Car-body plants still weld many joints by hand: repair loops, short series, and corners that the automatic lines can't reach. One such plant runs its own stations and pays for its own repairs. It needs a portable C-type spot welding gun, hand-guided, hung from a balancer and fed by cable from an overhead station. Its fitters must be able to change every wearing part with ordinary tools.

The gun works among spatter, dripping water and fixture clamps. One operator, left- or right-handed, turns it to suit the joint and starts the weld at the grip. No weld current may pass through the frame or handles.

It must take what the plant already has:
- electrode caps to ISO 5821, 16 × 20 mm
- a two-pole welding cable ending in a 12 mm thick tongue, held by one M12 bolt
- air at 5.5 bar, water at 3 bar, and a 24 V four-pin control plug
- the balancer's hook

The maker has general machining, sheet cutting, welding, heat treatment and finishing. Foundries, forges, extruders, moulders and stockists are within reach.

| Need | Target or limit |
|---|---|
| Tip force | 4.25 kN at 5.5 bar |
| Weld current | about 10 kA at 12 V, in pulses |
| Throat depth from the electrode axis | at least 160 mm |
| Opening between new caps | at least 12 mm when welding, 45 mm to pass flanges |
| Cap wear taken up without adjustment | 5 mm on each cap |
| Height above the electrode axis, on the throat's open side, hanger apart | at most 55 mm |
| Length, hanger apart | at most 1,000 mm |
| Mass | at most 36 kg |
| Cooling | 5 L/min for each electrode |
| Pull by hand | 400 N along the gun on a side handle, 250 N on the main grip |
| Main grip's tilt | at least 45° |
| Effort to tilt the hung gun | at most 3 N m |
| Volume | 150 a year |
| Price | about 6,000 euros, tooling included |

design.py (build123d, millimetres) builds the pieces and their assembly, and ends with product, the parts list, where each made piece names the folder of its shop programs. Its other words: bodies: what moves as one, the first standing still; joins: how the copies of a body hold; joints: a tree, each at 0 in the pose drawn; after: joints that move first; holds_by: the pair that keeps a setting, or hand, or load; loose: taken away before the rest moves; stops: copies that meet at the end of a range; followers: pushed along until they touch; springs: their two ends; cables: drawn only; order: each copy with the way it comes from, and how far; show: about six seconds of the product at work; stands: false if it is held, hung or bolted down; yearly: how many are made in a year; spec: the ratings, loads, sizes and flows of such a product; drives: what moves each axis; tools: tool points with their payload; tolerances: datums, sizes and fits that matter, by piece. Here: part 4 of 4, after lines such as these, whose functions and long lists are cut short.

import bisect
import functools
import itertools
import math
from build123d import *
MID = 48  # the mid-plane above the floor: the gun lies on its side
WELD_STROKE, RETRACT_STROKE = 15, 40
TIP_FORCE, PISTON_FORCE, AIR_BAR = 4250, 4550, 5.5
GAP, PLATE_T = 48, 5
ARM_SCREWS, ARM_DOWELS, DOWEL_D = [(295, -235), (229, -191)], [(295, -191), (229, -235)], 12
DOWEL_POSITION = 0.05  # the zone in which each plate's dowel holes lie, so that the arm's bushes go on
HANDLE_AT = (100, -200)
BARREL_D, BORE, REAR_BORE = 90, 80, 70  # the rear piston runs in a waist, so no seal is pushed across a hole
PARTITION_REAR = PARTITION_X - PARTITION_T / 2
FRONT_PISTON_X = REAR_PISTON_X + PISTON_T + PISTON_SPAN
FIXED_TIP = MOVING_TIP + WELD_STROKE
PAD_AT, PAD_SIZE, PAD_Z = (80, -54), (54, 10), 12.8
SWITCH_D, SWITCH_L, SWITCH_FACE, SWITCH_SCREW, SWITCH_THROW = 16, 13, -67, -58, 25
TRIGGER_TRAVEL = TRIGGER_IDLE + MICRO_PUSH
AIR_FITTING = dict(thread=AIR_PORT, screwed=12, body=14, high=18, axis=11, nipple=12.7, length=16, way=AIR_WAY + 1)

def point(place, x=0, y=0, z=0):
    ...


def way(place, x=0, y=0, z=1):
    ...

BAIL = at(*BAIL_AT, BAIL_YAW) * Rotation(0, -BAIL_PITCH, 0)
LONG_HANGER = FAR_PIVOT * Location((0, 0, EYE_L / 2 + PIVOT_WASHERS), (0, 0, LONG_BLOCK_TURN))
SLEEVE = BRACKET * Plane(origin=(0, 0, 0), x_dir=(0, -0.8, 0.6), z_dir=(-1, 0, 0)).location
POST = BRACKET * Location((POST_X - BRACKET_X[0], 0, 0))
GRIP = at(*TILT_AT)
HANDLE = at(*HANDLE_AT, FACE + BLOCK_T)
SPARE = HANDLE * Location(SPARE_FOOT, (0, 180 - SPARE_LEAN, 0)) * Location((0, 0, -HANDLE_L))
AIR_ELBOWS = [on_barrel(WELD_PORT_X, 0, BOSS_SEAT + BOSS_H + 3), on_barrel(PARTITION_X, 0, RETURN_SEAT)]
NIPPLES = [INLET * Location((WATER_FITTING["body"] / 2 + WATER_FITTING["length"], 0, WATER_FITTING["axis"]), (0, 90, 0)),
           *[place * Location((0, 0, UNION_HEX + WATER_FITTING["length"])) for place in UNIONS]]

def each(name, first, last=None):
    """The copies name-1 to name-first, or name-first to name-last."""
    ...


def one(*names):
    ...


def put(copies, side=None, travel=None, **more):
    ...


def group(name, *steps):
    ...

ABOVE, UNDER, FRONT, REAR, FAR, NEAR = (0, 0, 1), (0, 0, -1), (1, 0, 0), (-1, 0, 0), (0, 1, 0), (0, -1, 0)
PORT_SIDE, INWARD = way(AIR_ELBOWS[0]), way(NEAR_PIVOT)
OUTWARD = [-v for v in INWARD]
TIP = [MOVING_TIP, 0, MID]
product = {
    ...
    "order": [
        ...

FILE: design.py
        put(each("Insulating washer", 6, 10), UNDER, 30), put(each("Washer M8", 6, 10), UNDER, 30), put(each("Locking nut", 7), UNDER, 30),
        put("Stud sleeve-1", ABOVE, 60), put("Pole washer-2", UNDER, 20), put("Large washer-2", UNDER, 20), put("Terminal bolt-1", UNDER, 80),
        put("Pole washer-1", ABOVE, 40), put("Large washer-1", ABOVE, 40), put("Washer M12-1", ABOVE, 40), put("Terminal nut-1", ABOVE, 40),
        put("Bent water tube-1", in_place="threaded"), put("Bent shank-1", FAR, 80), put("Cap-2", REAR, 12),
        put("Lock nut-1", ABOVE, 30), put("Lock sleeve-1", UNDER, 30), put("Lock screw-1", UNDER, 40),
        put("Swivel spacer-1", NEAR, 20), put("Swivel-1", NEAR, 30), put("Spring washer-1", NEAR, 20), put("Swivel screw-1", NEAR, 60),
        group("trigger", put("Trigger-1"), put("Trigger screw-1", FAR, 25), put("Jam screw-1", FAR, 15), put("Trigger spring-1", NEAR, 15)),
        group("grip", put("Lower grip-1"), put(one("Microswitch case", "Microswitch plunger", "Microswitch terminals"), ABOVE, 20), put(each("Microswitch screw", 2), ABOVE, 20),
              put("@trigger", ABOVE, 30), put(one("Guard", "Gland nut"), ABOVE, 30), put(one("Retract switch body", "Retract switch paddle"), ABOVE, 30),
              put("Upper grip-1", ABOVE, 30), put([*each("Grip screw", 2), *one("Switch screw", "Guard screw")], ABOVE, 30), put("Gland-1", REAR, 20)),
        put("@grip", NEAR, 60), put("Washer M8-16", UNDER, 10), put("Tilt bolt-1", UNDER, 60), put("Washer M8-15", ABOVE, 20), put("Nut M8-1", ABOVE, 20),
        put("Side handle-1", ABOVE, 20), put("Handle grip-1", ABOVE, 150),
        group("second handle", put("Side handle-2"), put("Handle grip-2", way(SPARE), 150)),
        group("short block", put("Short block-1"), put(each("Hanger screw", 2), OUTWARD, 35)),
        group("long block", put("Long block-1"), put(each("Hanger screw", 3, 4), INWARD, 35)),
        group("bail", put("Bail-1"), put(one("Near eye", "Pivot pin"), way(BAIL, -1, 0, 0), 20), put(one("Bail lug", "Bracket"), INWARD, 20), put("Bail sleeve-1", way(SLEEVE), 20),
              put("Post spacer-1", way(POST), 20), put("Post screw-1", way(POST), 60), put("Locking nut-8", way(POST, z=-1), 35),
              put("Washer M10-3", OUTWARD, 40), put("Washer M10-4", OUTWARD, 40), put("@long block", OUTWARD, 40), put("Keeper screw-1", way(LONG_HANGER, 1, 0, 0), 15),
              put("Washer M10-1", INWARD, 10), put("@short block", way(BAIL), 60), put("Washer M10-2", OUTWARD, 10), put("Pivot screw-1", OUTWARD, 50)),
        put("@bail", ABOVE, 250), put("@second handle", FAR, 20), put(one("Lower tape", "Upper tape"), in_place="wound"),
        put("Plug-1", ABOVE, 120), put(one("Rod tie", "Lead tie"), in_place="tied"),
    ],
    "show": [
        {"move": {"retract switch": SWITCH_THROW}, "seconds": 0.4},
        {"move": {"retract": -RETRACT_STROKE, "stroke": -RETRACT_STROKE}, "seconds": 1},
        {"move": {"retract switch": 0}, "seconds": 0.4},
        {"move": {"retract": 0, "stroke": 0}, "seconds": 1},
        {"move": {"trigger": TRIGGER_TRAVEL, "stroke": WELD_STROKE}, "seconds": 0.6},
        {"move": {"trigger": 0, "stroke": 0}, "seconds": 0.6},
        {"move": {"grip tilt": -15, "grip swivel": -20}, "seconds": 1},
        {"move": {"grip tilt": 0, "grip swivel": 0}, "seconds": 1},
    ],

    # The plates' dowel holes are reamed through both at once, in a jig that is bored to the arm's two bush seats
    "tolerances": {
        "together": [["Upper plate", "Lower plate"]],
        **{name: {"general": "ISO 2768-mK", "datums": [[*HANDLE_AT, face], *[[x, y, PLATE_T / 2] for x, y in ARM_DOWELS]],
                  "features": [{"at": [x, y, PLATE_T / 2], "size": "H7", "position": DOWEL_POSITION} for x, y in ARM_DOWELS]}
           for name, face in (("Upper plate", 0), ("Lower plate", PLATE_T))},
    },
    "stands": False,  # it hangs from a balancer
    "spec": {
        "grams": 32000,
        "volts": 24,  # the control lead
        "work": [{"drive": "stroke", "by": "fluid", "out": "stroke", "travel": RETRACT_STROKE + WELD_STROKE, "newtons": TIP_FORCE, "rated": PISTON_FORCE}],
        "loads": [{"on": "Cap-2", "newtons": TIP_FORCE, "way": FRONT, "at": [FIXED_TIP, 0, MID]}, {"on": "Cap-1", "newtons": TIP_FORCE, "way": REAR, "at": TIP},
                  {"on": "Side handle-1", "newtons": 400, "way": FRONT, "at": point(HANDLE, z=100)}, {"on": "Upper grip-1", "newtons": 250, "way": NEAR, "at": point(GRIP, *PAD_AT, PAD_Z)},
                  {"in": "Barrel-1", "of": "air", "bar": AIR_BAR}, {"in": "Retract barrel-1", "of": "air", "bar": AIR_BAR}],
        "flows": [{"of": "water", "bar": 3, "in": point(NIPPLES[a], z=-2), "out": point(NIPPLES[b], z=-2), "bore": 3} for a, b in ((0, 1), (3, 2))]
        + [{"of": "air", "bar": AIR_BAR, "in": point(elbow, AIR_FITTING["length"], 0, AIR_FITTING["axis"]), "out": [x, BORE / 3, MID], "bore": 4}
           for elbow, x in zip(AIR_ELBOWS, (FRONT_PISTON_X - 10, PARTITION_REAR - 10))],
    },
}
